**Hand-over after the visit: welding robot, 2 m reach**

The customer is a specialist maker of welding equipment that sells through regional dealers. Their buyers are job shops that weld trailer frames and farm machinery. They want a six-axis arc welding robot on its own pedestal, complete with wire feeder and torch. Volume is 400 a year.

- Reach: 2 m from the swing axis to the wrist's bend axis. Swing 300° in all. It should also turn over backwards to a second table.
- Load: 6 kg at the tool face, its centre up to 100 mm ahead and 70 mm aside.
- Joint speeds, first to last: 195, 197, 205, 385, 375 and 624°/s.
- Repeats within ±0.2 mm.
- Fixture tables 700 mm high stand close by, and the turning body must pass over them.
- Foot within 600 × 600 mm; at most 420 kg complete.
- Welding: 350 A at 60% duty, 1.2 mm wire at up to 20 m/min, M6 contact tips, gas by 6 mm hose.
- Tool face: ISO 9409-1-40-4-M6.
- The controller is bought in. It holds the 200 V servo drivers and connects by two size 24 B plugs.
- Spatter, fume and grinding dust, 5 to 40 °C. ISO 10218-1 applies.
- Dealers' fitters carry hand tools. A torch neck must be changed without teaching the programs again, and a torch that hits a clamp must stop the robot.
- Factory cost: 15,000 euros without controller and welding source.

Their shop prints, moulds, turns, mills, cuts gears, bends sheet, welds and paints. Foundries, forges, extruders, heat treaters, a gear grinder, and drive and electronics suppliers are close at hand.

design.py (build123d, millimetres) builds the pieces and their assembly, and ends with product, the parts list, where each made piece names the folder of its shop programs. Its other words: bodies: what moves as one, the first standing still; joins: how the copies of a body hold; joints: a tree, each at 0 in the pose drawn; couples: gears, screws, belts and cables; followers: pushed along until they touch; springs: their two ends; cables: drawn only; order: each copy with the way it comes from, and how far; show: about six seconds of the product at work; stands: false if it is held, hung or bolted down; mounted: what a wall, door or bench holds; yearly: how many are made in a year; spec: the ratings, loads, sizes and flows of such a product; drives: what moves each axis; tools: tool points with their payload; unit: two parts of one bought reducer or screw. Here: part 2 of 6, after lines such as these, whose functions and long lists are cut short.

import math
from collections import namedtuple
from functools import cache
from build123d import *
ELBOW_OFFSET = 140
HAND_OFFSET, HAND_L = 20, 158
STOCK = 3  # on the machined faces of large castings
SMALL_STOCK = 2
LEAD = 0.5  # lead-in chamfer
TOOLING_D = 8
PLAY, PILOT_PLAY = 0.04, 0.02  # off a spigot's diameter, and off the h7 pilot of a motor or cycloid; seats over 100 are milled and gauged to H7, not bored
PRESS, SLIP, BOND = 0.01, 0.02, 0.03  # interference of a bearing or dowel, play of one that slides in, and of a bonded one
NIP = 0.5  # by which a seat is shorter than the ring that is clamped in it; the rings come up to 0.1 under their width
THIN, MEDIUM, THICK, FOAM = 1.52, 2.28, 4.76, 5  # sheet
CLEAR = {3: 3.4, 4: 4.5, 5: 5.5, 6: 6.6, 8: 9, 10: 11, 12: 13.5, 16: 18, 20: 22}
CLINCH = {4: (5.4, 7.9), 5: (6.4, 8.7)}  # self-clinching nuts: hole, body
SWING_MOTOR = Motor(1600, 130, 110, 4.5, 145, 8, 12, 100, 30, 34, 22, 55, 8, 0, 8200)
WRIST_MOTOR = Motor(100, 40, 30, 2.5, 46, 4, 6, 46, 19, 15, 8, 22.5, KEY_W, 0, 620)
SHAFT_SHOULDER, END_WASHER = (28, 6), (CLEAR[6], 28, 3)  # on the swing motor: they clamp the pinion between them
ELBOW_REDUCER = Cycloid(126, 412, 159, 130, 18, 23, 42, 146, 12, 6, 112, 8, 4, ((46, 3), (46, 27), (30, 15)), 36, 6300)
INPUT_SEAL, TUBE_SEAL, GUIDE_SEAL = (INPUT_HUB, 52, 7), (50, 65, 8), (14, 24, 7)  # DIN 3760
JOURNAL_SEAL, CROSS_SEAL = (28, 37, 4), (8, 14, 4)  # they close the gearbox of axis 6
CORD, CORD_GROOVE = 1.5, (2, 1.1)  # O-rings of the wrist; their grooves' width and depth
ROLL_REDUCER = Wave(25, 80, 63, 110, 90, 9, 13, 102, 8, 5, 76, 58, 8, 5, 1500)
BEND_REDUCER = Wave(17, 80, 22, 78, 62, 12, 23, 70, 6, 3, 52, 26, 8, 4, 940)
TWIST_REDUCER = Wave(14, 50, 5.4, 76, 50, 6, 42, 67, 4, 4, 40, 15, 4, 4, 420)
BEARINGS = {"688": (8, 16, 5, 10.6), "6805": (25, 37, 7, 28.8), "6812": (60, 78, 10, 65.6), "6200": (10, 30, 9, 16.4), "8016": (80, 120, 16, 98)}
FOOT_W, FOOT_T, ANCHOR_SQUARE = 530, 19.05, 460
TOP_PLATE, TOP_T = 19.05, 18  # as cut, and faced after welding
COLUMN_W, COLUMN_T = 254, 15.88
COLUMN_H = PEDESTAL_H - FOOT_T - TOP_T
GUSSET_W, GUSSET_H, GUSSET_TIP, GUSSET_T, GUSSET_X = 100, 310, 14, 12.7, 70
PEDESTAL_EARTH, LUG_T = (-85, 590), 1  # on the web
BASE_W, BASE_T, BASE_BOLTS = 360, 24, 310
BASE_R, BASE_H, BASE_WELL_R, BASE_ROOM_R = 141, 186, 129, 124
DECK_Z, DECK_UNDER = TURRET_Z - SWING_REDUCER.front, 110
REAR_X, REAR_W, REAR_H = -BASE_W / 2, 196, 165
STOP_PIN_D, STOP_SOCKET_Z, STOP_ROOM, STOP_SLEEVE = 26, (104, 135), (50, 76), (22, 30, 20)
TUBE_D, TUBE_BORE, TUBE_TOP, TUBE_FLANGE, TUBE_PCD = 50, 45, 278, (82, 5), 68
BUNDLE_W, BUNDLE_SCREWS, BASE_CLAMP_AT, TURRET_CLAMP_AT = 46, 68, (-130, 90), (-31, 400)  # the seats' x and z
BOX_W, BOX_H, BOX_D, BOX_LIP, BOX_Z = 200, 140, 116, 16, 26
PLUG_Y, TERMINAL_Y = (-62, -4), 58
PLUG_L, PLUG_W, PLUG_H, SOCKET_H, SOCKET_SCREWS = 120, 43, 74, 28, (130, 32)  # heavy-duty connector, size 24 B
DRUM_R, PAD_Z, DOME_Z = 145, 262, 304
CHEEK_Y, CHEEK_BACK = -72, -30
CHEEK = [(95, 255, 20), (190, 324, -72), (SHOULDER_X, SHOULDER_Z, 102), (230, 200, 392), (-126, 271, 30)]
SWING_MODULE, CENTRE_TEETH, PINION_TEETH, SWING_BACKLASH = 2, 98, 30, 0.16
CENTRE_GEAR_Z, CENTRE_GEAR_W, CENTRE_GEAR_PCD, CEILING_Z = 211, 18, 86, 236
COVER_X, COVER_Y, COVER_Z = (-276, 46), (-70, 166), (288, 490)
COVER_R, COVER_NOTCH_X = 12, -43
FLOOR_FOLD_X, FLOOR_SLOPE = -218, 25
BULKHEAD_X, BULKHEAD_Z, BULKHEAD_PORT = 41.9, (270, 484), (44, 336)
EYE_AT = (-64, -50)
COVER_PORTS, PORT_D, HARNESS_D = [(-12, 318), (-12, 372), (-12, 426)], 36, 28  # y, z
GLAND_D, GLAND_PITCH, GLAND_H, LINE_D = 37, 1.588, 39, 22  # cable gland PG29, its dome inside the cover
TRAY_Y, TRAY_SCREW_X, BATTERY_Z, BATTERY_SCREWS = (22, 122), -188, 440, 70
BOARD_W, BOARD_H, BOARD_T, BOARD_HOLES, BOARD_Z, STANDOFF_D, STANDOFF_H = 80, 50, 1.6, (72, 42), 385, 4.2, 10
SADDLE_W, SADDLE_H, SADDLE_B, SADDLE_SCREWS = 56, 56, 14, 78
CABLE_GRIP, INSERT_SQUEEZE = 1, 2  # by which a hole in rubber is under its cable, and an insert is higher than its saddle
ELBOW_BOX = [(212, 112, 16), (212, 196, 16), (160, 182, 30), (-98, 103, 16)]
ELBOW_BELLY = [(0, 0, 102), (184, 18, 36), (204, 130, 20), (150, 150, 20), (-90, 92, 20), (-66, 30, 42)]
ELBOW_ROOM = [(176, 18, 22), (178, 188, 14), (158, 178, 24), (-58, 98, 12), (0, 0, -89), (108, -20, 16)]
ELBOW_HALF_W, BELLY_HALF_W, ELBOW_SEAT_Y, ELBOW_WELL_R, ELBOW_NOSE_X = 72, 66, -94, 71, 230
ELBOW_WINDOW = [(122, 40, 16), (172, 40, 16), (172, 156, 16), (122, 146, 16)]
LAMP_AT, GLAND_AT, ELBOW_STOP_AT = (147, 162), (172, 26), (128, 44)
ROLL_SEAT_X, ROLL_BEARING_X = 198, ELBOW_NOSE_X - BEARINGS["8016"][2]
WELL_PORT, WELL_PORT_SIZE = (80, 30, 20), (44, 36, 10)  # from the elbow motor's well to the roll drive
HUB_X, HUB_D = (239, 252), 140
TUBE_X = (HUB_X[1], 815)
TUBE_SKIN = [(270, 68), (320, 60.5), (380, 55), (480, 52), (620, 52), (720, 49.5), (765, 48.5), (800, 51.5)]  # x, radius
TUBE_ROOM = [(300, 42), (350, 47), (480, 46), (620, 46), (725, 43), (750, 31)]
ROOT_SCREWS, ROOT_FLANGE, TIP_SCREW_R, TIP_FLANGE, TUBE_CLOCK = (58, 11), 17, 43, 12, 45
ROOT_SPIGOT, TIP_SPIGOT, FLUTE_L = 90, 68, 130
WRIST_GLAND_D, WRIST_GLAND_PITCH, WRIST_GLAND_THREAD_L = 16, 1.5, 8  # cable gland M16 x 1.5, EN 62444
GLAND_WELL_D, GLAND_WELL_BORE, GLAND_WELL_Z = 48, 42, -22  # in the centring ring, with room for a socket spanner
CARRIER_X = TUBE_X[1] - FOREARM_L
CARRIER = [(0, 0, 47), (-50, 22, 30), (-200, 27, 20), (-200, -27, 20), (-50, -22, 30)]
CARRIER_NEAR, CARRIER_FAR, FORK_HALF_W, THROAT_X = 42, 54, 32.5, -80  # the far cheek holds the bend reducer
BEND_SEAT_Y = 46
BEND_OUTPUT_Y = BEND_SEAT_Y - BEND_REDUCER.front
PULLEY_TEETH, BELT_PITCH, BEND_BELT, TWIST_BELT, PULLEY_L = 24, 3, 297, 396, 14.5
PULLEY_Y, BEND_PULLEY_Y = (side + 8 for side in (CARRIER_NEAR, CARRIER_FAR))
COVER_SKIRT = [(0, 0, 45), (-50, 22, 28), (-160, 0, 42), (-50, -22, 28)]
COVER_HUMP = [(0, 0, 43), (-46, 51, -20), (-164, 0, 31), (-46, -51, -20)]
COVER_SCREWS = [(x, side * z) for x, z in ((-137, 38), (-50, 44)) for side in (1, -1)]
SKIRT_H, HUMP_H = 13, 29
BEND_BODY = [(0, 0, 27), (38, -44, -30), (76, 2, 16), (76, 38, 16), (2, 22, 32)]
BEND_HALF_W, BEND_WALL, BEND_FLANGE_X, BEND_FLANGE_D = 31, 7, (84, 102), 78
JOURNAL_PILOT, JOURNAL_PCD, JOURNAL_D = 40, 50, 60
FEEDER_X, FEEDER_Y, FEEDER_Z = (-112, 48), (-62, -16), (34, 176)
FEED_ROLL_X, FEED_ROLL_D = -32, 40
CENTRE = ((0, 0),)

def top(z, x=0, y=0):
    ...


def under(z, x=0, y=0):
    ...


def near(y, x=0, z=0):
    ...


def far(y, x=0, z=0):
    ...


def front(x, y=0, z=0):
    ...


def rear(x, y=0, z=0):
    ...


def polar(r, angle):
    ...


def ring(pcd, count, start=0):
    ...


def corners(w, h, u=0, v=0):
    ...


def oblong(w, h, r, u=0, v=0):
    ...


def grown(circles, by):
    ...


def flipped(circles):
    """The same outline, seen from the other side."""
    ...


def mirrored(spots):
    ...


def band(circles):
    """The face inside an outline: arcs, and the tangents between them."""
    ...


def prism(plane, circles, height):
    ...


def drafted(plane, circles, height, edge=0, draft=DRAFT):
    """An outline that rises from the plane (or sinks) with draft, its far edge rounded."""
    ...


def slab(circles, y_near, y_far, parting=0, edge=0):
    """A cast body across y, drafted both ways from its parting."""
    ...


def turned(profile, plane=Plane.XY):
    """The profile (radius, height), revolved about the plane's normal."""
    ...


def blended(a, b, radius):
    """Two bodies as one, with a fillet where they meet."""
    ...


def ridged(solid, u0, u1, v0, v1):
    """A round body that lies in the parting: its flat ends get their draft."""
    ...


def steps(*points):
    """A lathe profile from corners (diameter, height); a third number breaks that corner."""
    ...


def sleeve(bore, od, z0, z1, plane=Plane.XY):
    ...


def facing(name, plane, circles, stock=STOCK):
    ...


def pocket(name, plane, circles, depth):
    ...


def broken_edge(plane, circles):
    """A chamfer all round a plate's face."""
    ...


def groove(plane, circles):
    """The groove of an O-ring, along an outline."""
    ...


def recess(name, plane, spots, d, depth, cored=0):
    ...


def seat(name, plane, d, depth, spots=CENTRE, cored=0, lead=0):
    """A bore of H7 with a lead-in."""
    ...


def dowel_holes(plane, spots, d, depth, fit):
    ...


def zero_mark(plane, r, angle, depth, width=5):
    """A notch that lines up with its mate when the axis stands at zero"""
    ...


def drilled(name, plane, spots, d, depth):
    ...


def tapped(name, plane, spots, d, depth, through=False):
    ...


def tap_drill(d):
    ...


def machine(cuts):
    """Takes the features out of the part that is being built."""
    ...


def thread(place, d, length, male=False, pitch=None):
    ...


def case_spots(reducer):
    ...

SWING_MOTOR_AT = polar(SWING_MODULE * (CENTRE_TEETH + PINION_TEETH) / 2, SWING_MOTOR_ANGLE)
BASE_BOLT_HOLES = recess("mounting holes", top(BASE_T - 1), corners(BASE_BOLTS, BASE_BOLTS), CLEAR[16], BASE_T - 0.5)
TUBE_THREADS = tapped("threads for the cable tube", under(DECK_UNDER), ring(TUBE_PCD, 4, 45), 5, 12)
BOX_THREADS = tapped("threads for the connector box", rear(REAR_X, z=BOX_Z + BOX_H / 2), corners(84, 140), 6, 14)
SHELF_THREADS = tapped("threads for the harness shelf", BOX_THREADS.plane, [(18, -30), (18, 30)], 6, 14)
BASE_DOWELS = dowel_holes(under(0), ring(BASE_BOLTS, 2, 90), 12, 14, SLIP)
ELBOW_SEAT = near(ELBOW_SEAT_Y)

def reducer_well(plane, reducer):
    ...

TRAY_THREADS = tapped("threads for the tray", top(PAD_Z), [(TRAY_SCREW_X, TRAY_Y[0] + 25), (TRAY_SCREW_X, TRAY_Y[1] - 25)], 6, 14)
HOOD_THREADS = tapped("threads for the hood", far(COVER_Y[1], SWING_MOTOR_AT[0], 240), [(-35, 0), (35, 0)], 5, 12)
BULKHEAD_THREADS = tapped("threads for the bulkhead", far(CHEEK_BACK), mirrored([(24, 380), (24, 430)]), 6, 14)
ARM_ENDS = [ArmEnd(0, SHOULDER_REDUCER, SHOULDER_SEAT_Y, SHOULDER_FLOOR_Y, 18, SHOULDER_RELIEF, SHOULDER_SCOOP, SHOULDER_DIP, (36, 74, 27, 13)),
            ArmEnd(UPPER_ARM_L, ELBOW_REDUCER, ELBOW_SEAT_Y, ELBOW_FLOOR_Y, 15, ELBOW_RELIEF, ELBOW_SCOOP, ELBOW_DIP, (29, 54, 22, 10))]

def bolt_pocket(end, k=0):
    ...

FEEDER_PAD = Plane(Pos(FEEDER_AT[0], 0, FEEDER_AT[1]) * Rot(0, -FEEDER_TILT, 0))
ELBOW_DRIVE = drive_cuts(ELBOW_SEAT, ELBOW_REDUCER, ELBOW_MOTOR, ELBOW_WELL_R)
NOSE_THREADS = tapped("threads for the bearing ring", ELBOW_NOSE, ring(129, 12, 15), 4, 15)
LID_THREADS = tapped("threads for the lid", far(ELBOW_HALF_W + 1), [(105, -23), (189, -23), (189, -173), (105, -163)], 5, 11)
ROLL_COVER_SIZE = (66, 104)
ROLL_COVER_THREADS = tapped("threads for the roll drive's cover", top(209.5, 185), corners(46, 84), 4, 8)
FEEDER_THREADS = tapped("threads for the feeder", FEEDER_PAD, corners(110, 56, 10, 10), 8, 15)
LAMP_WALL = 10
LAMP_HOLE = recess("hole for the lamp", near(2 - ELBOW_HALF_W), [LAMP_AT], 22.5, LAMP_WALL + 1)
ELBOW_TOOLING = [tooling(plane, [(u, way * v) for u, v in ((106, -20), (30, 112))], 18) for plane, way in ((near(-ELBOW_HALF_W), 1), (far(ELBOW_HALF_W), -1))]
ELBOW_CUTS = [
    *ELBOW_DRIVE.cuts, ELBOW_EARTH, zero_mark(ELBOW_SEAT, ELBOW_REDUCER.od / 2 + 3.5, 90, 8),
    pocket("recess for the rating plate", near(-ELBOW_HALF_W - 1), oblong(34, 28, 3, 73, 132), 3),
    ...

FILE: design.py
@cache
def elbow_skin():
    pad = [(*tuple(FEEDER_PAD.from_local_coords((u, 0, v)))[::2], r) for u, v, r in oblong(146, 24, 6, 10, -8)]
    with BuildPart() as skin:
        box = blended(slab(ELBOW_BOX, -ELBOW_HALF_W, ELBOW_HALF_W, edge=10), slab(pad, -58, 58, edge=2), 4)
        add(blended(box, slab(ELBOW_BELLY, -BELLY_HALF_W, BELLY_HALF_W, edge=15), 5))
        add(drafted(near(-50), [(0, 0, ELBOW_REDUCER.od / 2 + 5)], -50 - ELBOW_SEAT_Y + STOCK, 2))
        add(ridged(sleeve(0, HUB_D - 2, 190, ELBOW_NOSE_X + 5, front(0, z=ELBOW_OFFSET)), 0, ELBOW_NOSE_X + 4, 0, 2 * ELBOW_OFFSET))
        add(drafted(near(50), grown(ELBOW_WINDOW, 19), 50 - ELBOW_HALF_W - 1 - STOCK, 2))
        add(drafted(near(-60), [(*ELBOW_STOP_AT, 18)], 16))  # boss for the buffer
        add(reducer_well(ELBOW_SEAT, ELBOW_REDUCER), mode=Mode.SUBTRACT)
    return skin.part


@cache
def elbow_core(prints=30):
    """The room of the roll drive, its window, and the well of the elbow motor"""
    with BuildPart() as core:
        add(slab(ELBOW_ROOM, -57, 57, edge=8))
        add(drafted(near(30), grown(ELBOW_WINDOW, 1.5), -46 - prints))
        add(sleeve(0, ROLL_REDUCER.od + 10, ROLL_SEAT_X - 20, ELBOW_NOSE_X, front(0, z=ELBOW_OFFSET)), mode=Mode.SUBTRACT)  # boss for the roll reducer
        add(sleeve(0, ROLL_REDUCER.body - 2 * STOCK, 170, ELBOW_NOSE_X + prints, front(0, z=ELBOW_OFFSET)))
        add(turned(steps((0, 0), (2 * ELBOW_WELL_R, 0, 3), (2 * ELBOW_WELL_R + 22, 40), (2 * ELBOW_WELL_R + 22, 120 + prints), (0, 120 + prints)), ELBOW_DRIVE.motor.plane.offset(STOCK)))
        add(prism(front(*WELL_PORT).offset(-30), oblong(*WELL_PORT_SIZE), 60))
        add(prism(LAMP_HOLE.plane.offset(-LAMP_WALL), [(*LAMP_AT, 20)], -10))
        add(drafted(near(-58), [(*ELBOW_STOP_AT, 18)], -14, 2), mode=Mode.SUBTRACT)
    return core.part


@cache
def make_elbow_housing():
    with BuildPart() as housing:
        add(elbow_skin())
        add(elbow_core(), mode=Mode.SUBTRACT)
        machine([*ELBOW_TOOLING, *ELBOW_CUTS])
    return housing.part


# ---------------------------------------------------------------- forearm tube, along its own z

ROOT_SPOTS = [tuple((Rot(0, 0, a) * Pos(ROOT_SCREWS[0], side * ROOT_SCREWS[1])).position)[:2] for a in range(0, 360, 90) for side in (1, -1)]
TIP_SPOTS = ring(2 * TIP_SCREW_R, 4)
ROOT_DOWEL, TIP_DOWEL = [polar(ROOT_SCREWS[0], -TUBE_CLOCK)], [polar(TIP_SCREW_R, -TUBE_CLOCK)]
TUBE_SIDES = [Plane((0, 0, 0), x_dir=(0, 0, 1), z_dir=(*polar(1, a), 0)) for a in range(0, 360, 90)]
FOREARM_CUTS = [
    facing("root face", under(TUBE_X[0]), [(0, 0, 76)], 4),
    seat("root spigot", under(TUBE_X[0]), ROOT_SPIGOT, 5, cored=80),
    drilled("root holes", under(TUBE_X[0]), ROOT_SPOTS, CLEAR[6], ROOT_FLANGE + 2), dowel_holes(under(TUBE_X[0]), mirrored(ROOT_DOWEL), 4, 6, SLIP),
    facing("tip face", top(TUBE_X[1]), [(0, 0, 58)], 4),
    seat("tip spigot", top(TUBE_X[1]), TIP_SPIGOT, 5, cored=58),
    drilled("tip holes", top(TUBE_X[1]), TIP_SPOTS, CLEAR[6], TIP_FLANGE + 2), dowel_holes(top(TUBE_X[1]), TIP_DOWEL, 4, 6, SLIP),
    *[pocket("root screw flute", side.offset(71), oblong(FLUTE_L, 16, 3.3, TUBE_X[0] + ROOT_FLANGE + FLUTE_L / 2, v * ROOT_SCREWS[1]), 71 - ROOT_SCREWS[0] + 5.5) for side in TUBE_SIDES for v in (1, -1)],
    *[pocket("tip screw pocket", side.offset(53), oblong(46, 19, 4, TUBE_X[1] - TIP_FLANGE - 23), 53 - TIP_SCREW_R + 5.5) for side in TUBE_SIDES],
]


@cache
def forearm_skin():
    (z0, z1), flank = TUBE_X, [(r, z) for z, r in TUBE_SKIN]
    with BuildPart() as skin:
        with BuildSketch(Plane.XZ):
            with BuildLine():
                Spline(*flank)
                Polyline(flank[-1], (52, z1 - TIP_FLANGE + 2), (52, z1 + 5), (0, z1 + 5), (0, z0 - 5), (HUB_D / 2, z0 - 5), (HUB_D / 2, z0 + ROOT_FLANGE - 3), flank[0])
            make_face()
        revolve(axis=Axis.Z)
    return ridged(skin.part, -HUB_D, HUB_D, z0 - 4, z1 + 4)


@cache
def forearm_core(prints=50):
    wall = [(r, z) for z, r in TUBE_ROOM]
    return turned([(0, TUBE_X[0] - prints), (wall[0][0], TUBE_X[0] - prints), *wall, (wall[-1][0], TUBE_X[1] + prints), (0, TUBE_X[1] + prints)])


@cache
def make_forearm_tube():
    with BuildPart() as tube:
        add(forearm_skin())
        add(forearm_core(), mode=Mode.SUBTRACT)
        machine(FOREARM_CUTS)
    return tube.part


# ---------------------------------------------------------------- wrist castings

BEND_MOTOR_X, TWIST_MOTOR_X = (-(length - PULLEY_TEETH * BELT_PITCH) / 2 for length in (BEND_BELT, TWIST_BELT))
NEAR_SIDE, FAR_SIDE = near(-CARRIER_NEAR), far(CARRIER_FAR)
PLATE_SPOTS = ring(58, 2, 90)
CARRIER_THREADS = tapped("threads for the forearm", rear(CARRIER_X), ring(2 * TIP_SCREW_R, 4, -TUBE_CLOCK), 6, 15)
CARRIER_DOWEL = dowel_holes(rear(CARRIER_X), [(TIP_SCREW_R, 0)], 4, 6, -PRESS)
COVER_THREADS = [tapped("threads for the cover", side, COVER_SCREWS, 4, 9) for side in (NEAR_SIDE, FAR_SIDE)]
PLATE_THREADS = [tapped("threads for the motor plate", plane, PLATE_SPOTS, 3, 8) for plane in (near(-CARRIER_NEAR, TWIST_MOTOR_X), far(CARRIER_FAR, BEND_MOTOR_X))]
JOURNAL_THREADS = tapped("threads for the journal", NEAR_SIDE, ring(JOURNAL_PCD, 4, 45), 3, 11)
BEND_CASE_THREADS = tapped("threads for the bend reducer", far(BEND_SEAT_Y), case_spots(BEND_REDUCER), 3, 9)
WRIST_EARTH = tapped("thread for the earth screw", far(CARRIER_FAR, -54, 24), CENTRE, 4, 11)
CARRIER_CUTS = [
    *[pocket("side face", side.offset(12), [(0, 0, 58), (-156, 0, 48)], 12) for side in (NEAR_SIDE, FAR_SIDE)],
    recess("room for the bend reducer's flange", FAR_SIDE, CENTRE, BEND_REDUCER.od + 1, CARRIER_FAR - BEND_SEAT_Y),
    seat("seat of the bend reducer", far(BEND_SEAT_Y), BEND_REDUCER.body, BEND_SEAT_Y - FORK_HALF_W + 1.5),
    seat("seat of the journal", NEAR_SIDE, JOURNAL_PILOT, 11),
    pocket("bay for the plugs of the bend motor", NEAR_SIDE, oblong(28, 26, 8.5, BEND_MOTOR_X, 27), CARRIER_FAR),
    *COVER_THREADS, *PLATE_THREADS, JOURNAL_THREADS, BEND_CASE_THREADS, WRIST_EARTH, zero_mark(FAR_SIDE, CARRIER[0][2] - 0.5, 0, CARRIER_FAR - FORK_HALF_W + 0.5),
    facing("rear face", rear(CARRIER_X), [(0, 0, 58)]),
    seat("seat of the centring ring", rear(CARRIER_X), TIP_SPIGOT, 5),
    CARRIER_THREADS, CARRIER_DOWEL,
]


@cache
def carrier_skin():
    with BuildPart() as skin:
        add(slab(CARRIER, -CARRIER_NEAR - SMALL_STOCK, CARRIER_FAR + SMALL_STOCK, edge=4))
        add(turned([(0, -230), (48, -230), (49, -218), (78, -172), (78, 60), (0, 60)], front(0)), mode=Mode.INTERSECT)
        add(ridged(turned([(0, -5), (52, -5), (52, 16), (49.5, 26), (40, 46), (0, 46)], front(CARRIER_X)), CARRIER_X - 3.5, 0, -60, 60))
    return skin.part


@cache
def carrier_core(prints=25):
    """The fork's gap, the motors' window and the cable way"""
    with BuildPart() as core:
        add(prism(top(-47 - prints), oblong(160, 2 * FORK_HALF_W, 6, THROAT_X + 80), 94 + 2 * prints))
        add(prism(near(CARRIER_FAR + prints), oblong(104, 48, 5, -140), CARRIER_NEAR + CARRIER_FAR + 2 * prints))
        add(sleeve(0, 46, CARRIER_X - prints, -180, front(0)))
    return core.part


@cache
def make_wrist_carrier():
    with BuildPart() as carrier:
        add(carrier_skin())
        add(carrier_core(), mode=Mode.SUBTRACT)
        machine(CARRIER_CUTS)
    return carrier.part


COVER_SEAT = 9
WRIST_COVER_CUTS = [
    facing("joint face", under(0), grown(COVER_SKIRT, 4), SMALL_STOCK),
    *[pocket("screw notch", top(HUMP_H), [(u, v, 4.5), (u, 1.25 * v, 4.5)], HUMP_H - COVER_SEAT) for u, v in COVER_SCREWS],
    drilled("screw holes", top(COVER_SEAT), COVER_SCREWS, CLEAR[4], COVER_SEAT + 0.5),
]


@cache
def wrist_cover_skin():
    return blended(drafted(top(-SMALL_STOCK), COVER_SKIRT, SKIRT_H + SMALL_STOCK, 4, 3), drafted(top(4), COVER_HUMP, HUMP_H - 4, 9, 5), 4)


@cache
def wrist_cover_core(prints=12):
    """The room of the belt drive"""
    low_room = [(0, 0, 41), (-50, 46, -9), (-106, 0, 40), (-137, 39, -7), (-162, 0, 36), (-137, -39, -7), (-106, 0, 40), (-50, -46, -9)]
    with BuildPart() as core:
        add(drafted(top(-SMALL_STOCK), low_room, SKIRT_H - 4 + SMALL_STOCK, 1.5))
        add(drafted(top(4), grown(COVER_HUMP, -4), HUMP_H - 8, 5, 5))
        add(drafted(top(-SMALL_STOCK), low_room, -prints))
    return core.part


@cache
def make_wrist_cover():
    with BuildPart() as cover:
        add(wrist_cover_skin())
        add(wrist_cover_core(), mode=Mode.SUBTRACT)
        machine(WRIST_COVER_CUTS)
    return cover.part


TWIST_SEAT = front(BEND_FLANGE_X[1], z=HAND_OFFSET)
GEAR_ROOM_X, LAY_BEARINGS_X = 86, (26, 80)
BEND_OUTPUT_HOLES = drilled("holes for the reducer", far(BEND_OUTPUT_Y), ring(BEND_REDUCER.out_pcd, BEND_REDUCER.out_count), CLEAR[4], BEND_WALL + 1)
TWIST_CASE_THREADS = tapped("threads for the twist reducer", TWIST_SEAT, case_spots(TWIST_REDUCER), 4, 11)
WAVE_DOWELS = {ROLL_REDUCER: dowel_holes(top(ROLL_REDUCER.front), [polar(ROLL_REDUCER.out_pcd / 2, 180 / ROLL_REDUCER.out_count)], 4, 7, SLIP),
               **{unit: dowel_holes(top(unit.front), [(unit.out / 2 - 4, 0)], 3, 5, SLIP) for unit in (BEND_REDUCER, TWIST_REDUCER)}}
BEND_DOWEL = dowel_holes(far(BEND_OUTPUT_Y), WAVE_DOWELS[BEND_REDUCER].spots, 3, 5, -PRESS)
# The gears of axis 6 run in grease between two lip seals and two O-rings. It goes in behind the mitre pair and leaves beside the spur pair
JOURNAL_BEARING_Y = BEND_HALF_W - JOURNAL_SEAL[2] - 0.5 - BEARINGS["6805"][2]
WRIST_GROOVES = {"Bend": groove(far(BEND_OUTPUT_Y), [(0, 0, (34 + CORD) / 2)]), "Twist": groove(TWIST_SEAT, [(0, 0, 28), (-HAND_OFFSET, 0, 15)])}
WRIST_GREASE = [tapped("grease inlet", rear(2 - BEND_BODY[0][2]), CENTRE, 6, 9, through=True),
                tapped("grease outlet", far(BEND_FLANGE_D / 2 - 2, GEAR_ROOM_X + 7.5, HAND_OFFSET), CENTRE, 6, 9)]
BEND_HOUSING_CUTS = [
    recess("near face", near(-BEND_HALF_W - STOCK), CENTRE, 54, STOCK),
    seat("seat of bearing 6805 and its seal", near(-BEND_HALF_W), BEARINGS["6805"][1] - PRESS, BEND_HALF_W - JOURNAL_BEARING_Y),
    recess("room for the mitre gears", near(-JOURNAL_BEARING_Y), CENTRE, 35, JOURNAL_BEARING_Y + BEND_OUTPUT_Y - BEND_WALL),
    recess("face for the bend reducer", far(BEND_HALF_W + STOCK), CENTRE, BEND_REDUCER.body + 3, BEND_HALF_W + STOCK - BEND_OUTPUT_Y),
    seat("pilot of the reducer", far(BEND_OUTPUT_Y), 12, 4), BEND_OUTPUT_HOLES,
    BEND_DOWEL, zero_mark(far(BEND_HALF_W), CARRIER[0][2] + 2, 0, 3),
    facing("flange", TWIST_SEAT, [(0, 0, 44)]),
    seat("pilot of the twist reducer", TWIST_SEAT, TWIST_REDUCER.body, 2),
    pocket("room for the spur gears", front(BEND_FLANGE_X[1]), [(0, 0, 12.5), (HAND_OFFSET, 0, 12.5)], BEND_FLANGE_X[1] - GEAR_ROOM_X),
    drilled("way for the lay shaft", front(GEAR_ROOM_X), CENTRE, 14, 73),
    seat("seat of the bonded bearings", front(GEAR_ROOM_X), BEARINGS["688"][1] + BOND, GEAR_ROOM_X - LAY_BEARINGS_X[0]),
    drilled("grease way", front(GEAR_ROOM_X, z=14), CENTRE, 8, GEAR_ROOM_X - 5),
    TWIST_CASE_THREADS, *WRIST_GROOVES.values(),
    *[recess("spot face for a grease screw", port.plane.offset(5), CENTRE, 12, 5) for port in WRIST_GREASE],
    drilled("grease way", WRIST_GREASE[1].plane, CENTRE, tap_drill(6), 27), *WRIST_GREASE,
]


@cache
def bend_housing_skin():
    x0, x1 = BEND_FLANGE_X
    with BuildPart() as skin:
        add(slab(BEND_BODY, 1 - BEND_HALF_W, BEND_HALF_W - 1, edge=14))
        add(turned([(0, -40), (60, -40), (60, 10), (35, 66), (33, 95), (0, 95)], front(0, z=HAND_OFFSET)), mode=Mode.INTERSECT)
        add(slab([(0, 0, 25)], -BEND_HALF_W - SMALL_STOCK, BEND_HALF_W + SMALL_STOCK))
        flange = turned([(0, x0 - 6), (30, x0 - 6), (BEND_FLANGE_D / 2, x0 + 2), (BEND_FLANGE_D / 2, x1 + 5), (0, x1 + 5)], front(0, z=HAND_OFFSET))
        add(ridged(flange, 0, x1 + STOCK, -BEND_FLANGE_D, BEND_FLANGE_D))
    return skin.part


@cache
def make_bend_housing():
    with BuildPart() as housing:
        add(bend_housing_skin())
        machine(BEND_HOUSING_CUTS)
    return housing.part


# ---------------------------------------------------------------- sheet and plate

# A leaf is a flat part of a sheet. A fold hangs the next leaf on its edge from a to b; that leaf's origin is the middle of the edge, and its v points away.
Leaf = namedtuple("Leaf", "outline holes taps folds", defaults=((), (), ()))
Fold = namedtuple("Fold", "a b angle radius leaf")
Sheet = namedtuple("Sheet", "t leaf")


def round_holes(spots, d):
    return [[(u, v, d / 2)] for u, v in spots]


def flap(w, h, r=0):
    return [(-w / 2, 0, 0), (w / 2, 0, 0), (w / 2 - r, h - r, r), (r - w / 2, h - r, r)]


def fold_edge(fold):
    (ax, ay), (bx, by) = fold.a, fold.b
    return Pos((ax + bx) / 2, (ay + by) / 2) * Rot(0, 0, math.degrees(math.atan2(ay - by, ax - bx)))


def fold_centre(fold, t):
    return t + fold.radius if fold.angle > 0 else -fold.radius


def past_fold(fold, t):
    return fold_edge(fold) * Pos(0, 0, fold_centre(fold, t)) * Rot(fold.angle, 0, 0) * Pos(0, 0, -fold_centre(fold, t))


def leaves(sheet, leaf=None, place=Pos()):
    leaf = leaf or sheet.leaf
    return [(leaf, place), *(pair for fold in leaf.folds for pair in leaves(sheet, fold.leaf, place * past_fold(fold, sheet.t)))]


def sheet_taps(sheet):
    return [(place * Pos(u, v, sheet.t), d) for leaf, place in leaves(sheet) for u, v, d in leaf.taps]


def sheet_threads(sheet):
    return [thread(place, d, sheet.t) for place, d in sheet_taps(sheet)]


def plate_edges(sheet, t=None):
    """The rims of both faces; t is the thickness as faced."""
    return [broken_edge(top(t or sheet.t), sheet.leaf.outline), broken_edge(under(0), flipped(sheet.leaf.outline))]


def folded(sheet, cuts=(), rims=()):
    with BuildPart() as part:
        for leaf, place in leaves(sheet):
            openings = [*leaf.holes, *([(u, v, d / 2)] for u, v, d in leaf.taps)]
            add(place * Solid.extrude(Face(band(leaf.outline).outer_wire(), [band(h).outer_wire() for h in openings]), (0, 0, sheet.t)))
            for fold in leaf.folds:
                edge = near(0, 0, sheet.t / 2) * Face.make_rect(math.dist(fold.a, fold.b), sheet.t)
                add(place * fold_edge(fold) * Solid.revolve(edge, abs(fold.angle), Axis((0, 0, fold_centre(fold, sheet.t)), (fold.angle, 0, 0))))
        machine(cuts)
        for rim in rims:
            face = next(f for f in part.faces().filter_by(rim.plane) if rim.plane.contains(f.center()))
            chamfer(face.outer_wire().edges(), rim.depth)
    return part.part


PEDESTAL_FOOT = Sheet(FOOT_T, Leaf(oblong(FOOT_W, FOOT_W, 12), round_holes(corners(ANCHOR_SQUARE, ANCHOR_SQUARE), CLEAR[20])))
PEDESTAL_DOWELS = dowel_holes(top(TOP_T), BASE_DOWELS.spots, 12, TOP_T + 0.7, -PRESS)
PEDESTAL_TOOLING = drilled("drain holes", top(TOP_PLATE), corners(120, 120), TOOLING_D, TOP_PLATE + 1)
FOOT_TOOLING = drilled("tooling holes", top(FOOT_T), PEDESTAL_TOOLING.spots, TOOLING_D, FOOT_T + 1)  # between the column's flanges
# The middle, under the base's cable room, is left as rolled
SEAT_L, SEAT_W = BASE_W + 14, 112
PEDESTAL_TOP_CUTS = [*(facing("seat of the base", top(TOP_T).rotated((0, 0, 90 * k)), oblong(SEAT_L, SEAT_W, 1, 0, (SEAT_L - SEAT_W) / 2), TOP_PLATE - TOP_T) for k in range(4)), PEDESTAL_DOWELS]
PEDESTAL_TOP = Sheet(TOP_PLATE, Leaf(oblong(BASE_W + 4, BASE_W + 4, 6), round_holes(BASE_BOLT_HOLES.spots, 19)))
PEDESTAL_FLANGE = Sheet(COLUMN_T, Leaf(flap(COLUMN_W, COLUMN_H)))
PEDESTAL_WEB = Sheet(GUSSET_T, Leaf(flap(COLUMN_W - 2 * COLUMN_T, COLUMN_H), taps=[(*PEDESTAL_EARTH, 5)]))
GUSSET = Sheet(GUSSET_T, Leaf([(12, 0, 0), (GUSSET_W, 0, 0), (GUSSET_W, GUSSET_TIP, 0), (GUSSET_TIP, GUSSET_H, 0), (0, GUSSET_H, 0), (0, 12, 0)]))
FOOT_EDGES, TOP_EDGES = plate_edges(PEDESTAL_FOOT), plate_edges(PEDESTAL_TOP, TOP_T)
FLANGE_EDGES = [broken_edge(side(way * COLUMN_W / 2, COLUMN_H / 2, COLUMN_T / 2), oblong(COLUMN_T, COLUMN_H, 0)) for side, way in ((front, 1), (rear, -1))]


def make_pedestal_foot():
    return folded(PEDESTAL_FOOT, [FOOT_TOOLING], FOOT_EDGES)


def make_pedestal_top():
    return folded(PEDESTAL_TOP, [PEDESTAL_TOOLING, *PEDESTAL_TOP_CUTS], TOP_EDGES)


@cache
def make_pedestal_flange():
    return folded(PEDESTAL_FLANGE, rims=FLANGE_EDGES)


def make_pedestal_web():
    return folded(PEDESTAL_WEB)


@cache
def make_gusset():
    return folded(GUSSET)


PANEL = Plane((0, 0, (BOX_LIP + BOX_D) / 2), x_dir=(BOX_H, 0, BOX_LIP - BOX_D), z_dir=(BOX_D - BOX_LIP, 0, BOX_H)).location
PANEL_SCREW_U, PANEL_SCREW_V = (-52, 52), 11
SOCKET_SPOTS = [p for y in PLUG_Y for p in corners(*SOCKET_SCREWS, 0, y)]
TERMINAL_AT, GAS_PORT_AT, PANEL_EARTH, TERMINAL_SCREWS = (-24, TERMINAL_Y), (40, TERMINAL_Y), (-64, 32), ring(44, 2)
PLUG_EARTH = (-62, sum(PLUG_Y) / 2)  # its lug lies behind the panel
TERMINAL_SPOTS = [(TERMINAL_AT[0] + u, TERMINAL_AT[1] + v) for u, v in TERMINAL_SCREWS]


def panel_sheet():
    length, half = math.hypot(BOX_H, BOX_D - BOX_LIP), BOX_W / 2 - MEDIUM
    side = Leaf(flap(length - 36, 20, 5), round_holes([(u, PANEL_SCREW_V) for u in PANEL_SCREW_U], CLEAR[4]))
    openings = [*(oblong(110, 34, 4, 0, y) for y in PLUG_Y), [(*TERMINAL_AT, 12)], [(*GAS_PORT_AT, 6.2)],
                *round_holes(SOCKET_SPOTS + TERMINAL_SPOTS, CLINCH[4][0]), *round_holes([PANEL_EARTH, PLUG_EARTH], CLINCH[5][0])]
    folds = [Fold((way * (18 - length / 2), -way * half), (way * (length / 2 - 18), -way * half), -90, MEDIUM, side) for way in (1, -1)]
    return Sheet(MEDIUM, Leaf(oblong(length, 2 * half, 3), openings, folds=folds))


CONNECTOR_PANEL = panel_sheet()
PANEL_PLACE = PANEL * Pos(0, 0, MEDIUM)
PANEL_SCREWS = [PANEL_PLACE * place * Pos(u, PANEL_SCREW_V, MEDIUM) for _, place in leaves(CONNECTOR_PANEL)[1:] for u in PANEL_SCREW_U]


def box_sheet():
    bend = 2 * MEDIUM
    u, v = BOX_H / 2 - bend, BOX_W / 2 - bend
    depth = lambda at: (BOX_LIP + BOX_D) / 2 - at * (BOX_D - BOX_LIP) / BOX_H - bend
    folds = [Fold((u, 1 - v), (u, v - 1), 90, MEDIUM, Leaf(flap(2 * v - 2, depth(BOX_H / 2) + 2))),
             Fold((-u, v - 1), (-u, 1 - v), 90, MEDIUM, Leaf(flap(2 * v - 2, depth(-BOX_H / 2))))]
    for way in (1, -1):
        fold = Fold((way * (1 - u), -way * v), (way * (u - 1), -way * v), 90, MEDIUM, None)
        screws = [(past_fold(fold, MEDIUM).inverse() * s).position for s in PANEL_SCREWS if s.position.Y * way < 0]
        outline = [(1 - u, 0, 0), (u - 1, 0, 0), (u - 1, depth(way * (1 - u)), 0), (1 - u, depth(way * (u - 1)), 0)]
        folds.append(fold._replace(leaf=Leaf(outline, round_holes([(p.X, p.Y) for p in screws], CLINCH[4][0]))))
    return Sheet(MEDIUM, Leaf(oblong(2 * u, 2 * v, 0), [oblong(56, 106, 14, -26), *round_holes(BOX_THREADS.spots + SHELF_THREADS.spots, CLEAR[6])], (), folds))


CONNECTOR_BOX = box_sheet()


def make_connector_box():
    return folded(CONNECTOR_BOX)


def make_connector_panel():
    return folded(CONNECTOR_PANEL)


TRAY_MID = sum(TRAY_Y) / 2

REAR_SCREWS = [(TRAY_MID - 30, 332), (TRAY_MID + 30, 332), (TRAY_MID, 452)]  # y, z
ROOF_SCREWS = [(x, COVER_Y[0] + 15) for x in (-225, -105)]


def cover_sheet():
    """The near and rear walls, with a ledge for the hood; the front edge follows the turret's cheek."""
    x, y = COVER_X[0] + COVER_R + THIN, COVER_Y[0] + COVER_R + THIN
    z0, z1, ledge_z = COVER_Z[0], COVER_Z[1] - THIN, COVER_Z[1] - 3 * THIN
    on_rear = lambda spots: [((z0 + z1) / 2 - z, at - y) for at, z in spots]
    half, length = (z1 - z0) / 2, COVER_Y[1] - 0.5 - y
    wall = Leaf(flap(2 * half, length, 2), [*round_holes(on_rear(REAR_SCREWS), CLEAR[5]), *round_holes(on_rear(COVER_PORTS), GLAND_D + 0.4)])
    (a, _), (b, v) = ROOF_SCREWS
    outline = [(x, z0, 0), (x + 2, z0 - 7, 0), (FLOOR_FOLD_X, PAD_Z - 1, 0), (-162, PAD_Z - 1, 0), (*CHEEK[3][:2], -CHEEK[3][2] - 4), (COVER_NOTCH_X, z1, 0),
               (b + 16.5, z1, 0), (b + 16.5, ledge_z, 0), (a - 16.5, ledge_z, 0), (a - 16.5, z1, 0), (x, z1, 0)]
    ledge = Leaf(flap(b - a + 30, 22, 4), round_holes([(u, v - COVER_Y[0] - 2 * THIN) for u, _ in ring(b - a, 2)], CLINCH[5][0]))
    return Sheet(THIN, Leaf(flipped(outline), folds=[Fold((a - 15, -ledge_z), (b + 15, -ledge_z), 90, THIN, ledge), Fold((x, -z0), (x, -z1), 90, COVER_R, wall)]))


def hood_sheet():
    """The roof with the far and front walls: it comes off for the battery, the board and the swing motor."""
    x0, x1, y0, y1, z = COVER_X[0], COVER_X[1] - 2 * THIN, CHEEK_BACK + 4, COVER_Y[1] - THIN, COVER_Z[1] - 2 * THIN
    half, mid, r = (x1 - 1 - x0) / 2, (x1 - 1 + x0) / 2, COVER_R + THIN
    lobe, skirt, low = mid - SWING_MOTOR_AT[0], z - COVER_Z[0], z - HOOD_THREADS.plane.origin.Z
    side = Leaf([(-half, 0, 0), (half, 0, 0), (half, skirt, 0), (lobe + 68, low + 6, 8), (lobe - 68, low + 6, 8), (-half, z - PAD_Z + 6, 0)],
                round_holes([(lobe + u, low) for u, _ in HOOD_THREADS.spots], CLEAR[5]))
    roof = [(x0 + r, COVER_Y[0] + r, r), (COVER_NOTCH_X, COVER_Y[0], 0), (COVER_NOTCH_X, y0, 0), (x1, y0, 0), (x1, y1, 0), (x0, y1, 0)]
    return Sheet(THIN, Leaf(flipped(roof), [*round_holes(mirrored(ROOF_SCREWS), CLEAR[5]), *round_holes(mirrored([EYE_AT]), CLEAR[12])],
                            folds=[Fold((x1, 1 - y1), (x1, -y0), 90, THIN, Leaf(flap(y1 - 1 - y0, 120, 3))), Fold((x0, -y1), (x1 - 1, -y1), 90, THIN, side)]))


def floor_sheet():
    """It closes the cover's overhang from below, round the turret's lugs."""
    x, y0, y1 = FLOOR_FOLD_X, COVER_Y[0] + 2, COVER_Y[1] - 0.5
    half, ramp = (y1 - y0) / 2, (x - COVER_X[0] - 3.5) / math.cos(math.radians(FLOOR_SLOPE))
    edge = [(-159, y0), (-159, -28), (-147, -28), (-147, -2), (-207, -2), (-207, 19), (-179, 19), (-179, 124), (-159, 124), (-159, y1)]
    slant = Leaf([(-half, 0, 0), (half, 0, 0), (half, ramp, 0), (COVER_R + 1 - half, ramp - COVER_R - 1, COVER_R + 1)])
    return Sheet(THIN, Leaf([(*p, 0) for p in ((x, y0), *edge, (x, y1))], round_holes(TRAY_THREADS.spots, CLEAR[6]), (), [Fold((x, y1), (x, y0), FLOOR_SLOPE, THIN, slant)]))


def bulkhead_sheet():
    """The front wall under the hood, with the way out for the leads of the shoulder and the arm"""
    (z0, z1), (y, z), v0, v1 = BULKHEAD_Z, BULKHEAD_PORT, 1 - COVER_Y[1], -CHEEK_BACK - 2 * MEDIUM
    flange = Leaf(flap(z1 - z0, 26, 4), round_holes([(-v - (z0 + z1) / 2, BULKHEAD_X - MEDIUM - x) for x, v in BULKHEAD_THREADS.spots], CLEAR[6]))
    return Sheet(MEDIUM, Leaf([(z0 - 3, v0, 0), (z1, v0, 0), (z1, v1, 0), (z0, v1, 0)], round_holes([(z, -y)], PORT_D), (), [Fold((z1, v1), (z0, v1), -90, MEDIUM, flange)]))


def tray_sheet():
    """It holds the cover's rear wall, and carries the battery and its board"""
    w, x, slope = TRAY_Y[1] - TRAY_Y[0], TRAY_SCREW_X - 16, 35
    ramp = (x - 2 * MEDIUM - COVER_X[0] - THIN) / math.cos(math.radians(slope))
    foot = PAD_Z + THIN + 2 * MEDIUM + ramp * math.sin(math.radians(slope))
    standoffs = [*corners(*BOARD_HOLES, 0, BOARD_Z - foot), *((u, BATTERY_Z - foot) for u, _ in ring(BATTERY_SCREWS, 2))]
    upright = Leaf(flap(w, 150, 6), [*round_holes(standoffs, STANDOFF_D), *round_holes([(y - TRAY_MID, z - foot) for y, z in REAR_SCREWS], CLINCH[5][0])])
    slant = Leaf(flap(w, ramp), folds=[Fold((w / 2, ramp), (-w / 2, ramp), 90 - slope, MEDIUM, upright)])
    outline = [(x, TRAY_Y[0], 0), (x + 24, TRAY_Y[0] + 5, 5), (x + 24, TRAY_Y[1] - 5, 5), (x, TRAY_Y[1], 0)]
    return Sheet(MEDIUM, Leaf(outline, round_holes(TRAY_THREADS.spots, CLEAR[6]), (), [Fold((x, TRAY_Y[1]), (x, TRAY_Y[0]), slope, MEDIUM, slant)]))


def shelf_sheet():
    """It reaches from the connector face into the base, and carries the harness clamp"""
    (x, z), half = BASE_CLAMP_AT, BUNDLE_SCREWS / 2 + 9
    flange = Leaf(flap(2 * half, 29, 5), round_holes([(v, SHELF_THREADS.plane.origin.Z + u - z - 2 * MEDIUM) for u, v in SHELF_THREADS.spots], CLEAR[6]))
    return Sheet(MEDIUM, Leaf([(REAR_X, -half, 0), (x + 4, 5 - half, 5), (x + 4, half - 5, 5), (REAR_X, half, 0)], round_holes([(x, v) for _, v in ring(BUNDLE_SCREWS, 2, 90)], CLINCH[5][0]), (),
                              [Fold((REAR_X, half), (REAR_X, -half), 90, MEDIUM, flange)]))


def saddle_sheet(width, height, screws):
    half, leg_h, b = width / 2 - THIN, height - 3 * THIN, SADDLE_B / 2
    foot = Leaf(flap(SADDLE_B, 16, 5), [[(0, (screws - width) / 2 - 2 * THIN, CLEAR[5] / 2)]])
    leg = Leaf(flap(SADDLE_B, leg_h), folds=[Fold((b, leg_h), (-b, leg_h), -90, THIN, foot)])
    return Sheet(THIN, Leaf(oblong(2 * half, SADDLE_B, 0), folds=[Fold((way * half, -way * b), (way * half, way * b), 90, THIN, leg) for way in (1, -1)]))


FRAME_THREADS = tapped("threads for the bracket", near(FEEDER_Y[0]), [(FEED_ROLL_X + u, 45) for u in (-58, 0, 58)], 6, 22)
VALVE_AT, VALVE_SCREWS = (-146, -20), ring(44, 2, 90)
# Two clips hold the line with the gas hose and the feeder's leads, ahead of where the upper arm comes when the elbow is folded back
LINE_CLIP_SPOTS = [(208, -20), (208, 14)]


def bracket_sheet():
    x0, x1, y = FEEDER_X[0] - 6, FEEDER_X[1] + 6, FEEDER_Y[0] + THICK
    upright = Leaf(flap(x1 - x0, 47, 6), round_holes([((x0 + x1) / 2 - x, z - 2 * THICK) for x, z in FRAME_THREADS.spots], CLEAR[6]))
    return Sheet(THICK, Leaf([(x0, y, 0), (x1, y, 0), (x1, y + 12, 0), (212, -30, 8), (212, 30, 8), (80, 46, 8), (-160, 46, 8), (-160, -44, 8), (x0, y + 8, 0)],
                             round_holes(FEEDER_THREADS.spots, CLEAR[8]),
                             [*((VALVE_AT[0] + u, VALVE_AT[1] + v, 4) for u, v in VALVE_SCREWS), *((*spot, 6) for spot in LINE_CLIP_SPOTS)], [Fold((x0, y), (x1, y), 90, THICK, upright)]))


DOOR_THREADS = tapped("threads for the door", near(FEEDER_Y[0]), [(FEED_ROLL_X + u, 162) for u in (-64, 64)], 4, 10)
KEEPER_THREADS = tapped("threads for the keepers", near(FEEDER_Y[0]), [(FEED_ROLL_X + u, 62.5) for u in (-58, 58)], 4, 10)
DOOR_CUTS = [pocket("relief", top(THICK), oblong(w, h, 4, FEED_ROLL_X + u, 156 - h / 2), 1.5) for w, h, u in ((108, 16, 0), (64, 36, 22))]
WRIST_MOTOR_SPOTS = ring(WRIST_MOTOR.pcd, 2, 45)
TURRET_COVER, TURRET_HOOD, BATTERY_TRAY, FEEDER_BRACKET = cover_sheet(), hood_sheet(), tray_sheet(), bracket_sheet()
TURRET_FLOOR, TURRET_BULKHEAD, HARNESS_SHELF = floor_sheet(), bulkhead_sheet(), shelf_sheet()
BUNDLE_H = BUNDLE_W - INSERT_SQUEEZE
CABLE_SADDLE, HARNESS_SADDLE = saddle_sheet(SADDLE_W, SADDLE_H, SADDLE_SCREWS), saddle_sheet(BUNDLE_W, BUNDLE_H, BUNDLE_SCREWS)
# Self-adhesive strips of closed-cell foam on the turret's sheets. Their free edges reach about 2 into the casting or the hood
ROOF_Z = COVER_Z[1] - THIN
GASKET_OUTLINES = {
    "Cheek": flipped([(-174, PAD_Z + THIN, 0), (-155, PAD_Z + THIN, 0), (*CHEEK[3][:2], 2 - CHEEK[3][2]), (-38, ROOF_Z - FOAM, 0), (-64, ROOF_Z - FOAM, 0), (*CHEEK[3][:2], CHEEK[3][2] + 15)]),
    "Roof": flipped([(-47, COVER_Y[0] + 2, 0), (-37.5, COVER_Y[0] + 2, 0), (-31.5, CHEEK_BACK - 7.5, -6), (BULKHEAD_X - FOAM, CHEEK_BACK - 1.5, 0), (BULKHEAD_X - FOAM, CHEEK_BACK + 14, 0), (-47, CHEEK_BACK + 14, 0)]),
    "Floor": [(*p, 0) for p in ((-151.5, -68), (-152.5, -37), (-150.5, -33), (-146, -31.5), (-139, -31.5), (-141.5, -14), (-142, 1.5), (-203, 1.5), (-203, 22), (-215, 22), (-215, -10), (-167, -10), (-167, -68))],
    "Bulkhead": flipped([(266.5, -25, 0), (280, -25, 0), (277, 155, 0), (474, 155, 0), (474, -25, 0), (ROOF_Z + 1, -25, 0), (ROOF_Z - 2, COVER_Y[1] - 2, 3), (263, COVER_Y[1] + 1, 0)])}
GASKETS = {name: Sheet(FOAM, Leaf(outline)) for name, outline in GASKET_OUTLINES.items()}
ELBOW_LID = Sheet(MEDIUM, Leaf(flipped(grown(ELBOW_WINDOW, 16)), round_holes(LID_THREADS.spots, CLEAR[5])))
ROLL_COVER = Sheet(THIN, Leaf(oblong(*ROLL_COVER_SIZE, 6), round_holes(ROLL_COVER_THREADS.spots, CLEAR[4])))
# Steel plates in the arm's bolt pockets keep the screws' heads out of the aluminium
BOLT_PLATES = [Sheet(THICK, Leaf(grown(bolt_pocket(end), -0.5), round_holes([polar(*p) for p in end.reducer.group], CLEAR[end.reducer.out_screw]))) for end in ARM_ENDS]
# The slots let the belt be tensioned
MOTOR_PLATE = Sheet(THICK, Leaf([(0, 0, 34.5)], [[(0, 0, WRIST_MOTOR.pilot / 2 + 0.15)], *(oblong(6, 3.6, 1.7, *p) for p in PLATE_SPOTS)], [(*p, 4) for p in WRIST_MOTOR_SPOTS]))
FEEDER_DOOR = Sheet(THICK, Leaf(oblong(140, 100, 6, FEED_ROLL_X, 118), round_holes(DOOR_THREADS.spots, CLEAR[4])))


def make_turret_cover():
    return folded(TURRET_COVER)


def make_turret_hood():
    return folded(TURRET_HOOD)


def make_turret_floor():
    return folded(TURRET_FLOOR)


def make_turret_bulkhead():
    return folded(TURRET_BULKHEAD)


def make_battery_tray():
    return folded(BATTERY_TRAY)


@cache
def make_cable_saddle():
    return folded(CABLE_SADDLE)


@cache
def make_harness_saddle():
    return folded(HARNESS_SADDLE)


def make_harness_shelf():
    return folded(HARNESS_SHELF)


def make_gasket(name):
    return folded(GASKETS[name])


def make_roll_cover():
    return folded(ROLL_COVER)


@cache
def make_bolt_plate(k):
    return folded(BOLT_PLATES[k])


def make_elbow_lid():
    return folded(ELBOW_LID)


@cache
def make_motor_plate():
    return folded(MOTOR_PLATE)


def make_feeder_bracket():
    return folded(FEEDER_BRACKET)


def make_feeder_door():
    return folded(FEEDER_DOOR, DOOR_CUTS)


def make_battery_board():
    with BuildPart() as board:
        with BuildSketch():
            Rectangle(BOARD_W, BOARD_H)
            with Locations(*corners(*BOARD_HOLES)):
                Circle(1.6, mode=Mode.SUBTRACT)
        extrude(amount=BOARD_T)
    return board.part


# ---------------------------------------------------------------- turned pieces and gears

Gear = namedtuple("Gear", "module teeth z0 z1 backlash")


def tooth_outline(module, teeth, backlash):
    """Involute teeth of 20 degrees, the first one on +x."""
    pitch = module * teeth / 2
    base, root, tip = pitch * math.cos(math.radians(20)), pitch - 1.25 * module, pitch + module
    involute = lambda r: math.tan(a := math.acos(min(base / r, 1))) - a
    half = lambda r: math.degrees((math.pi * module / 2 - backlash) / (2 * pitch) + involute(pitch) - involute(r))
    radii, edges = (max(base, root), pitch, tip), []
    for k in range(teeth):
        at = 360 * k / teeth
        for side in (-1, 1):
            edges.append(Edge.make_three_point_arc(*(polar(r, at + side * half(r)) for r in radii)))
            if base > root:
                edges.append(Edge.make_line(*(polar(r, at + side * half(r)) for r in (root, base))))
        edges.append(Edge.make_line(polar(tip, at - half(tip)), polar(tip, at + half(tip))))
        edges.append(Edge.make_line(polar(root, at + half(root)), polar(root, at + 360 / teeth - half(root))))
    return Wire(edges)


def lathe_part(profile, cuts=(), gear=None):
    with BuildPart() as part:
        with BuildSketch(Plane.XZ):
            Polygon(*profile, align=None)
        revolve(axis=Axis.Z)
        if gear:
            gaps = Face(Wire.make_circle(gear.module * gear.teeth), [tooth_outline(gear.module, gear.teeth, gear.backlash)])
            extrude(Pos(0, 0, gear.z0) * gaps, amount=gear.z1 - gear.z0, dir=(0, 0, 1), mode=Mode.SUBTRACT)
        machine(cuts)
    return part.part


# Axis 1
CABLE_TUBE = steps((TUBE_BORE, DECK_UNDER - TUBE_FLANGE[1], 3), (TUBE_FLANGE[0], DECK_UNDER - TUBE_FLANGE[1], LEAD), (TUBE_FLANGE[0], DECK_UNDER), (TUBE_D + 2 - PLAY, DECK_UNDER),
                   (TUBE_D + 2 - PLAY, DECK_Z - 6), (TUBE_D, DECK_Z - 4), (TUBE_D, TUBE_TOP - 3), (TUBE_D - 2, TUBE_TOP), (TUBE_BORE, TUBE_TOP, LEAD))
BELL_MOUTH = steps((TUBE_BORE - 1, TUBE_TOP), (TUBE_D - 0.08, TUBE_TOP), (TUBE_D - 0.08, TUBE_TOP - 9, LEAD), (57, TUBE_TOP - 9, LEAD), (57, TUBE_TOP + 6, LEAD),
                   *((TUBE_BORE + 9 - 2 * u, TUBE_TOP + 1 + v) for u, v in (polar(5, a) for a in range(90, -1, -15))))
CABLE_TUBE_CUTS = [drilled("screw holes", TUBE_THREADS.plane.offset(TUBE_FLANGE[1]), TUBE_THREADS.spots, CLEAR[5], TUBE_FLANGE[1] + 0.5)]
STOP_SLEEVE_Z = BASE_H - STOP_SLEEVE[2]
STOP_PIN = steps((0, STOP_SOCKET_Z[0]), (STOP_PIN_D - PLAY, STOP_SOCKET_Z[0], 1), (STOP_PIN_D - PLAY, STOP_SLEEVE_Z), (STOP_SLEEVE[0] - 0.1, STOP_SLEEVE_Z), (STOP_SLEEVE[0] - 0.1, BASE_H, 1), (0, BASE_H))
GEAR_PILOT = 98
CENTRE_GEAR = steps((54, 2, LEAD), (GEAR_PILOT, 2), (GEAR_PILOT, 0, LEAD), (SWING_MODULE * (CENTRE_TEETH + 2), 0, LEAD), (SWING_MODULE * (CENTRE_TEETH + 2), CENTRE_GEAR_W, LEAD),
                    (65, CENTRE_GEAR_W), (65, CEILING_Z - CENTRE_GEAR_Z), (60, CEILING_Z - CENTRE_GEAR_Z), (60, CEILING_Z - CENTRE_GEAR_Z + 10, LEAD), (54, CEILING_Z - CENTRE_GEAR_Z + 10, LEAD))
CENTRE_GEAR_TEETH = Gear(SWING_MODULE, CENTRE_TEETH, 0, CENTRE_GEAR_W, SWING_BACKLASH / 2)
CENTRE_GEAR_HOLES = drilled("screw holes", top(CENTRE_GEAR_W - 8), ring(CENTRE_GEAR_PCD, 6), CLEAR[5], CENTRE_GEAR_W - 8)
CENTRE_GEAR_CUTS = [recess("counterbores", top(CENTRE_GEAR_W), CENTRE_GEAR_HOLES.spots, 10, 8), CENTRE_GEAR_HOLES]
PINION_W, PINION_L, PINION_HUB, KEY_H = 25, 50, 40, 3  # 1 longer than its seat on the shaft
PINION_Z = PAD_Z - SHAFT_SHOULDER[1] - PINION_L
SWING_PINION = steps((SWING_MOTOR.shaft, 0, LEAD), (SWING_MODULE * (PINION_TEETH + 2), 0, LEAD), (SWING_MODULE * (PINION_TEETH + 2), PINION_W, LEAD), (PINION_HUB, PINION_W),
                     (PINION_HUB, PINION_L, LEAD), (SWING_MOTOR.shaft, PINION_L, LEAD))
SWING_PINION_TEETH = Gear(SWING_MODULE, PINION_TEETH, 0, PINION_W, SWING_BACKLASH / 2)
KEYWAY_TOP = SWING_MOTOR.shaft / 2 + KEY_H + 0.3  # DIN 6885

# Axis 4. Adapter and hub clamp the inner ring of the roll bearing, which holds 2080 N m; the forearm tilts it with 130 at rest and 500 at most
GUIDE_TUBE_STOCK, GUIDE_TUBE_WALL, GUIDE_TUBE_D, GUIDE_TUBE_X = 14.287, 1.5, GUIDE_SEAL[0], (56, ROLL_BEARING_X + 6)
GUIDE_TUBE_BORE = GUIDE_TUBE_STOCK - 2 * GUIDE_TUBE_WALL
ROLL_OUTPUT_X, ROLL_JOURNAL, ROLL_SHOULDER, HUB_FLOOR_X, HUB_END_X = ROLL_SEAT_X + ROLL_REDUCER.front, BEARINGS["8016"][0] - SLIP, 91, 239, HUB_X[1] + 4.5
ROLL_ADAPTER = steps((GUIDE_TUBE_D + BOND, ROLL_OUTPUT_X, LEAD), (ROLL_REDUCER.out, ROLL_OUTPUT_X), (ROLL_REDUCER.out, ROLL_OUTPUT_X - 2, LEAD), (ROLL_SHOULDER, ROLL_OUTPUT_X - 2, LEAD),
                     (ROLL_SHOULDER, ROLL_BEARING_X), (ROLL_JOURNAL, ROLL_BEARING_X), (ROLL_JOURNAL, GUIDE_TUBE_X[1], LEAD), (GUIDE_TUBE_D + BOND, GUIDE_TUBE_X[1], LEAD))
ROLL_HUB = steps((24, GUIDE_TUBE_X[1] + NIP, LEAD), (ROLL_JOURNAL, GUIDE_TUBE_X[1] + NIP, LEAD), (ROLL_JOURNAL, ELBOW_NOSE_X), (ROLL_SHOULDER, ELBOW_NOSE_X), (ROLL_SHOULDER, ELBOW_NOSE_X + 1),
                 (ROLL_REDUCER.od, ELBOW_NOSE_X + 1), (ROLL_REDUCER.od, HUB_X[0]), (HUB_D, HUB_X[0], LEAD), (HUB_D, HUB_X[1], LEAD),
                 (ROOT_SPIGOT - PLAY, HUB_X[1]), (ROOT_SPIGOT - PLAY, HUB_END_X, LEAD), (72, HUB_END_X, LEAD), (72, HUB_FLOOR_X), (24, HUB_FLOOR_X, 2))
ROLL_HUB_HOLES = drilled("holes for the reducer", top(HUB_FLOOR_X), ring(ROLL_REDUCER.out_pcd, ROLL_REDUCER.out_count), CLEAR[5], 19.5)
ADAPTER_DOWEL = dowel_holes(top(GUIDE_TUBE_X[1]), WAVE_DOWELS[ROLL_REDUCER].spots, 4, 10, -PRESS)
ROLL_ADAPTER_CUTS = [drilled("holes for the reducer", ADAPTER_DOWEL.plane, ROLL_HUB_HOLES.spots, CLEAR[5], 9.2), ADAPTER_DOWEL]
ROOT_THREADS = tapped("threads for the forearm", top(HUB_X[1]), ROOT_SPOTS, 6, HUB_X[1] - HUB_X[0] + 0.5, through=True)
HUB_DOWEL = dowel_holes(top(HUB_X[1]), ROOT_DOWEL, 4, 6, -PRESS)
ROLL_HUB_CUTS = [ROLL_HUB_HOLES, ROOT_THREADS, HUB_DOWEL, dowel_holes(under(GUIDE_TUBE_X[1] + NIP), mirrored(ADAPTER_DOWEL.spots), 4, 6.5, SLIP),
                 zero_mark(under(HUB_X[0]), HUB_D / 2 + 0.5, TUBE_CLOCK, 6)]
BEARING_RING_T, RING_SCREW_SEAT = 8, 3.8
BEARING_RING = steps((ROLL_REDUCER.od + 1, 0, LEAD), (HUB_D, 0, LEAD), (HUB_D, BEARING_RING_T, LEAD), (ROLL_REDUCER.od + 1, BEARING_RING_T, LEAD))
BEARING_RING_CUTS = [recess("counterbores", top(BEARING_RING_T), NOSE_THREADS.spots, 7.5, BEARING_RING_T - RING_SCREW_SEAT),
                     drilled("screw holes", top(RING_SCREW_SEAT), NOSE_THREADS.spots, CLEAR[4], RING_SCREW_SEAT + 0.5), zero_mark(top(BEARING_RING_T), HUB_D / 2 + 0.5, 0, 3)]
GLAND_WELL_END = GLAND_WELL_Z - WRIST_GLAND_THREAD_L
CENTRING_RING = steps((WRIST_GLAND_D, GLAND_WELL_END), (GLAND_WELL_D, GLAND_WELL_END, LEAD), (GLAND_WELL_D, -4.8), (TIP_SPIGOT - PLAY, -4.8, LEAD), (TIP_SPIGOT - PLAY, 4.8, LEAD),
                      (GLAND_WELL_BORE, 4.8, LEAD), (GLAND_WELL_BORE, GLAND_WELL_Z), (WRIST_GLAND_D, GLAND_WELL_Z))

# Axes 5 and 6
JOURNAL_T, JOURNAL_SEAT, JOURNAL_PIN = 5, BEARINGS["688"][1] + BOND, BEARINGS["6805"][0] - BOND
JOURNAL_END, CROSS_SEAL_Z = JOURNAL_BEARING_Y - CARRIER_NEAR, -CROSS_SEAL[2] - 0.5
JOURNAL_SHOULDER = JOURNAL_END + BEARINGS["6805"][2]
JOURNAL_BORE = 12  # between the seal and the inner bearing
BEND_JOURNAL = steps((JOURNAL_SEAT, JOURNAL_END, LEAD), (JOURNAL_PIN, JOURNAL_END, LEAD), (JOURNAL_PIN, JOURNAL_SHOULDER), (JOURNAL_SEAL[0], JOURNAL_SHOULDER, LEAD), (JOURNAL_SEAL[0], -9),
                     (JOURNAL_PILOT - PLAY, -9, LEAD), (JOURNAL_PILOT - PLAY, 0), (JOURNAL_D, 0), (JOURNAL_D, JOURNAL_T, LEAD), (JOURNAL_SEAT, JOURNAL_T, LEAD), (JOURNAL_SEAT, 0),
                     (CROSS_SEAL[1], 0, 0.3), (CROSS_SEAL[1], CROSS_SEAL_Z), (JOURNAL_BORE, CROSS_SEAL_Z), (JOURNAL_BORE, -13), (JOURNAL_SEAT, -13))
BEND_JOURNAL_CUTS = [drilled("screw holes", top(JOURNAL_T), JOURNAL_THREADS.spots, CLEAR[3], JOURNAL_T + 0.5)]
MITRE_BACK, SPUR_X, SPUR_L, SHAFT_BAR = 20, GEAR_ROOM_X + 1, 12, 9.525
CROSS_SHAFT = steps((0, 8), (8, 8, 0.3), (8, MITRE_BACK), (SHAFT_BAR, MITRE_BACK), (SHAFT_BAR, 24), (8, 24), (8, PULLEY_Y + PULLEY_L, 2 * LEAD), (0, PULLEY_Y + PULLEY_L))
LAY_SHAFT = steps((0, 8), (8, 8, 0.3), (8, LAY_BEARINGS_X[0] + 5), (SHAFT_BAR, LAY_BEARINGS_X[0] + 5), (SHAFT_BAR, LAY_BEARINGS_X[1]), (8, LAY_BEARINGS_X[1]), (8, SPUR_X + SPUR_L, 0.3), (0, SPUR_X + SPUR_L))
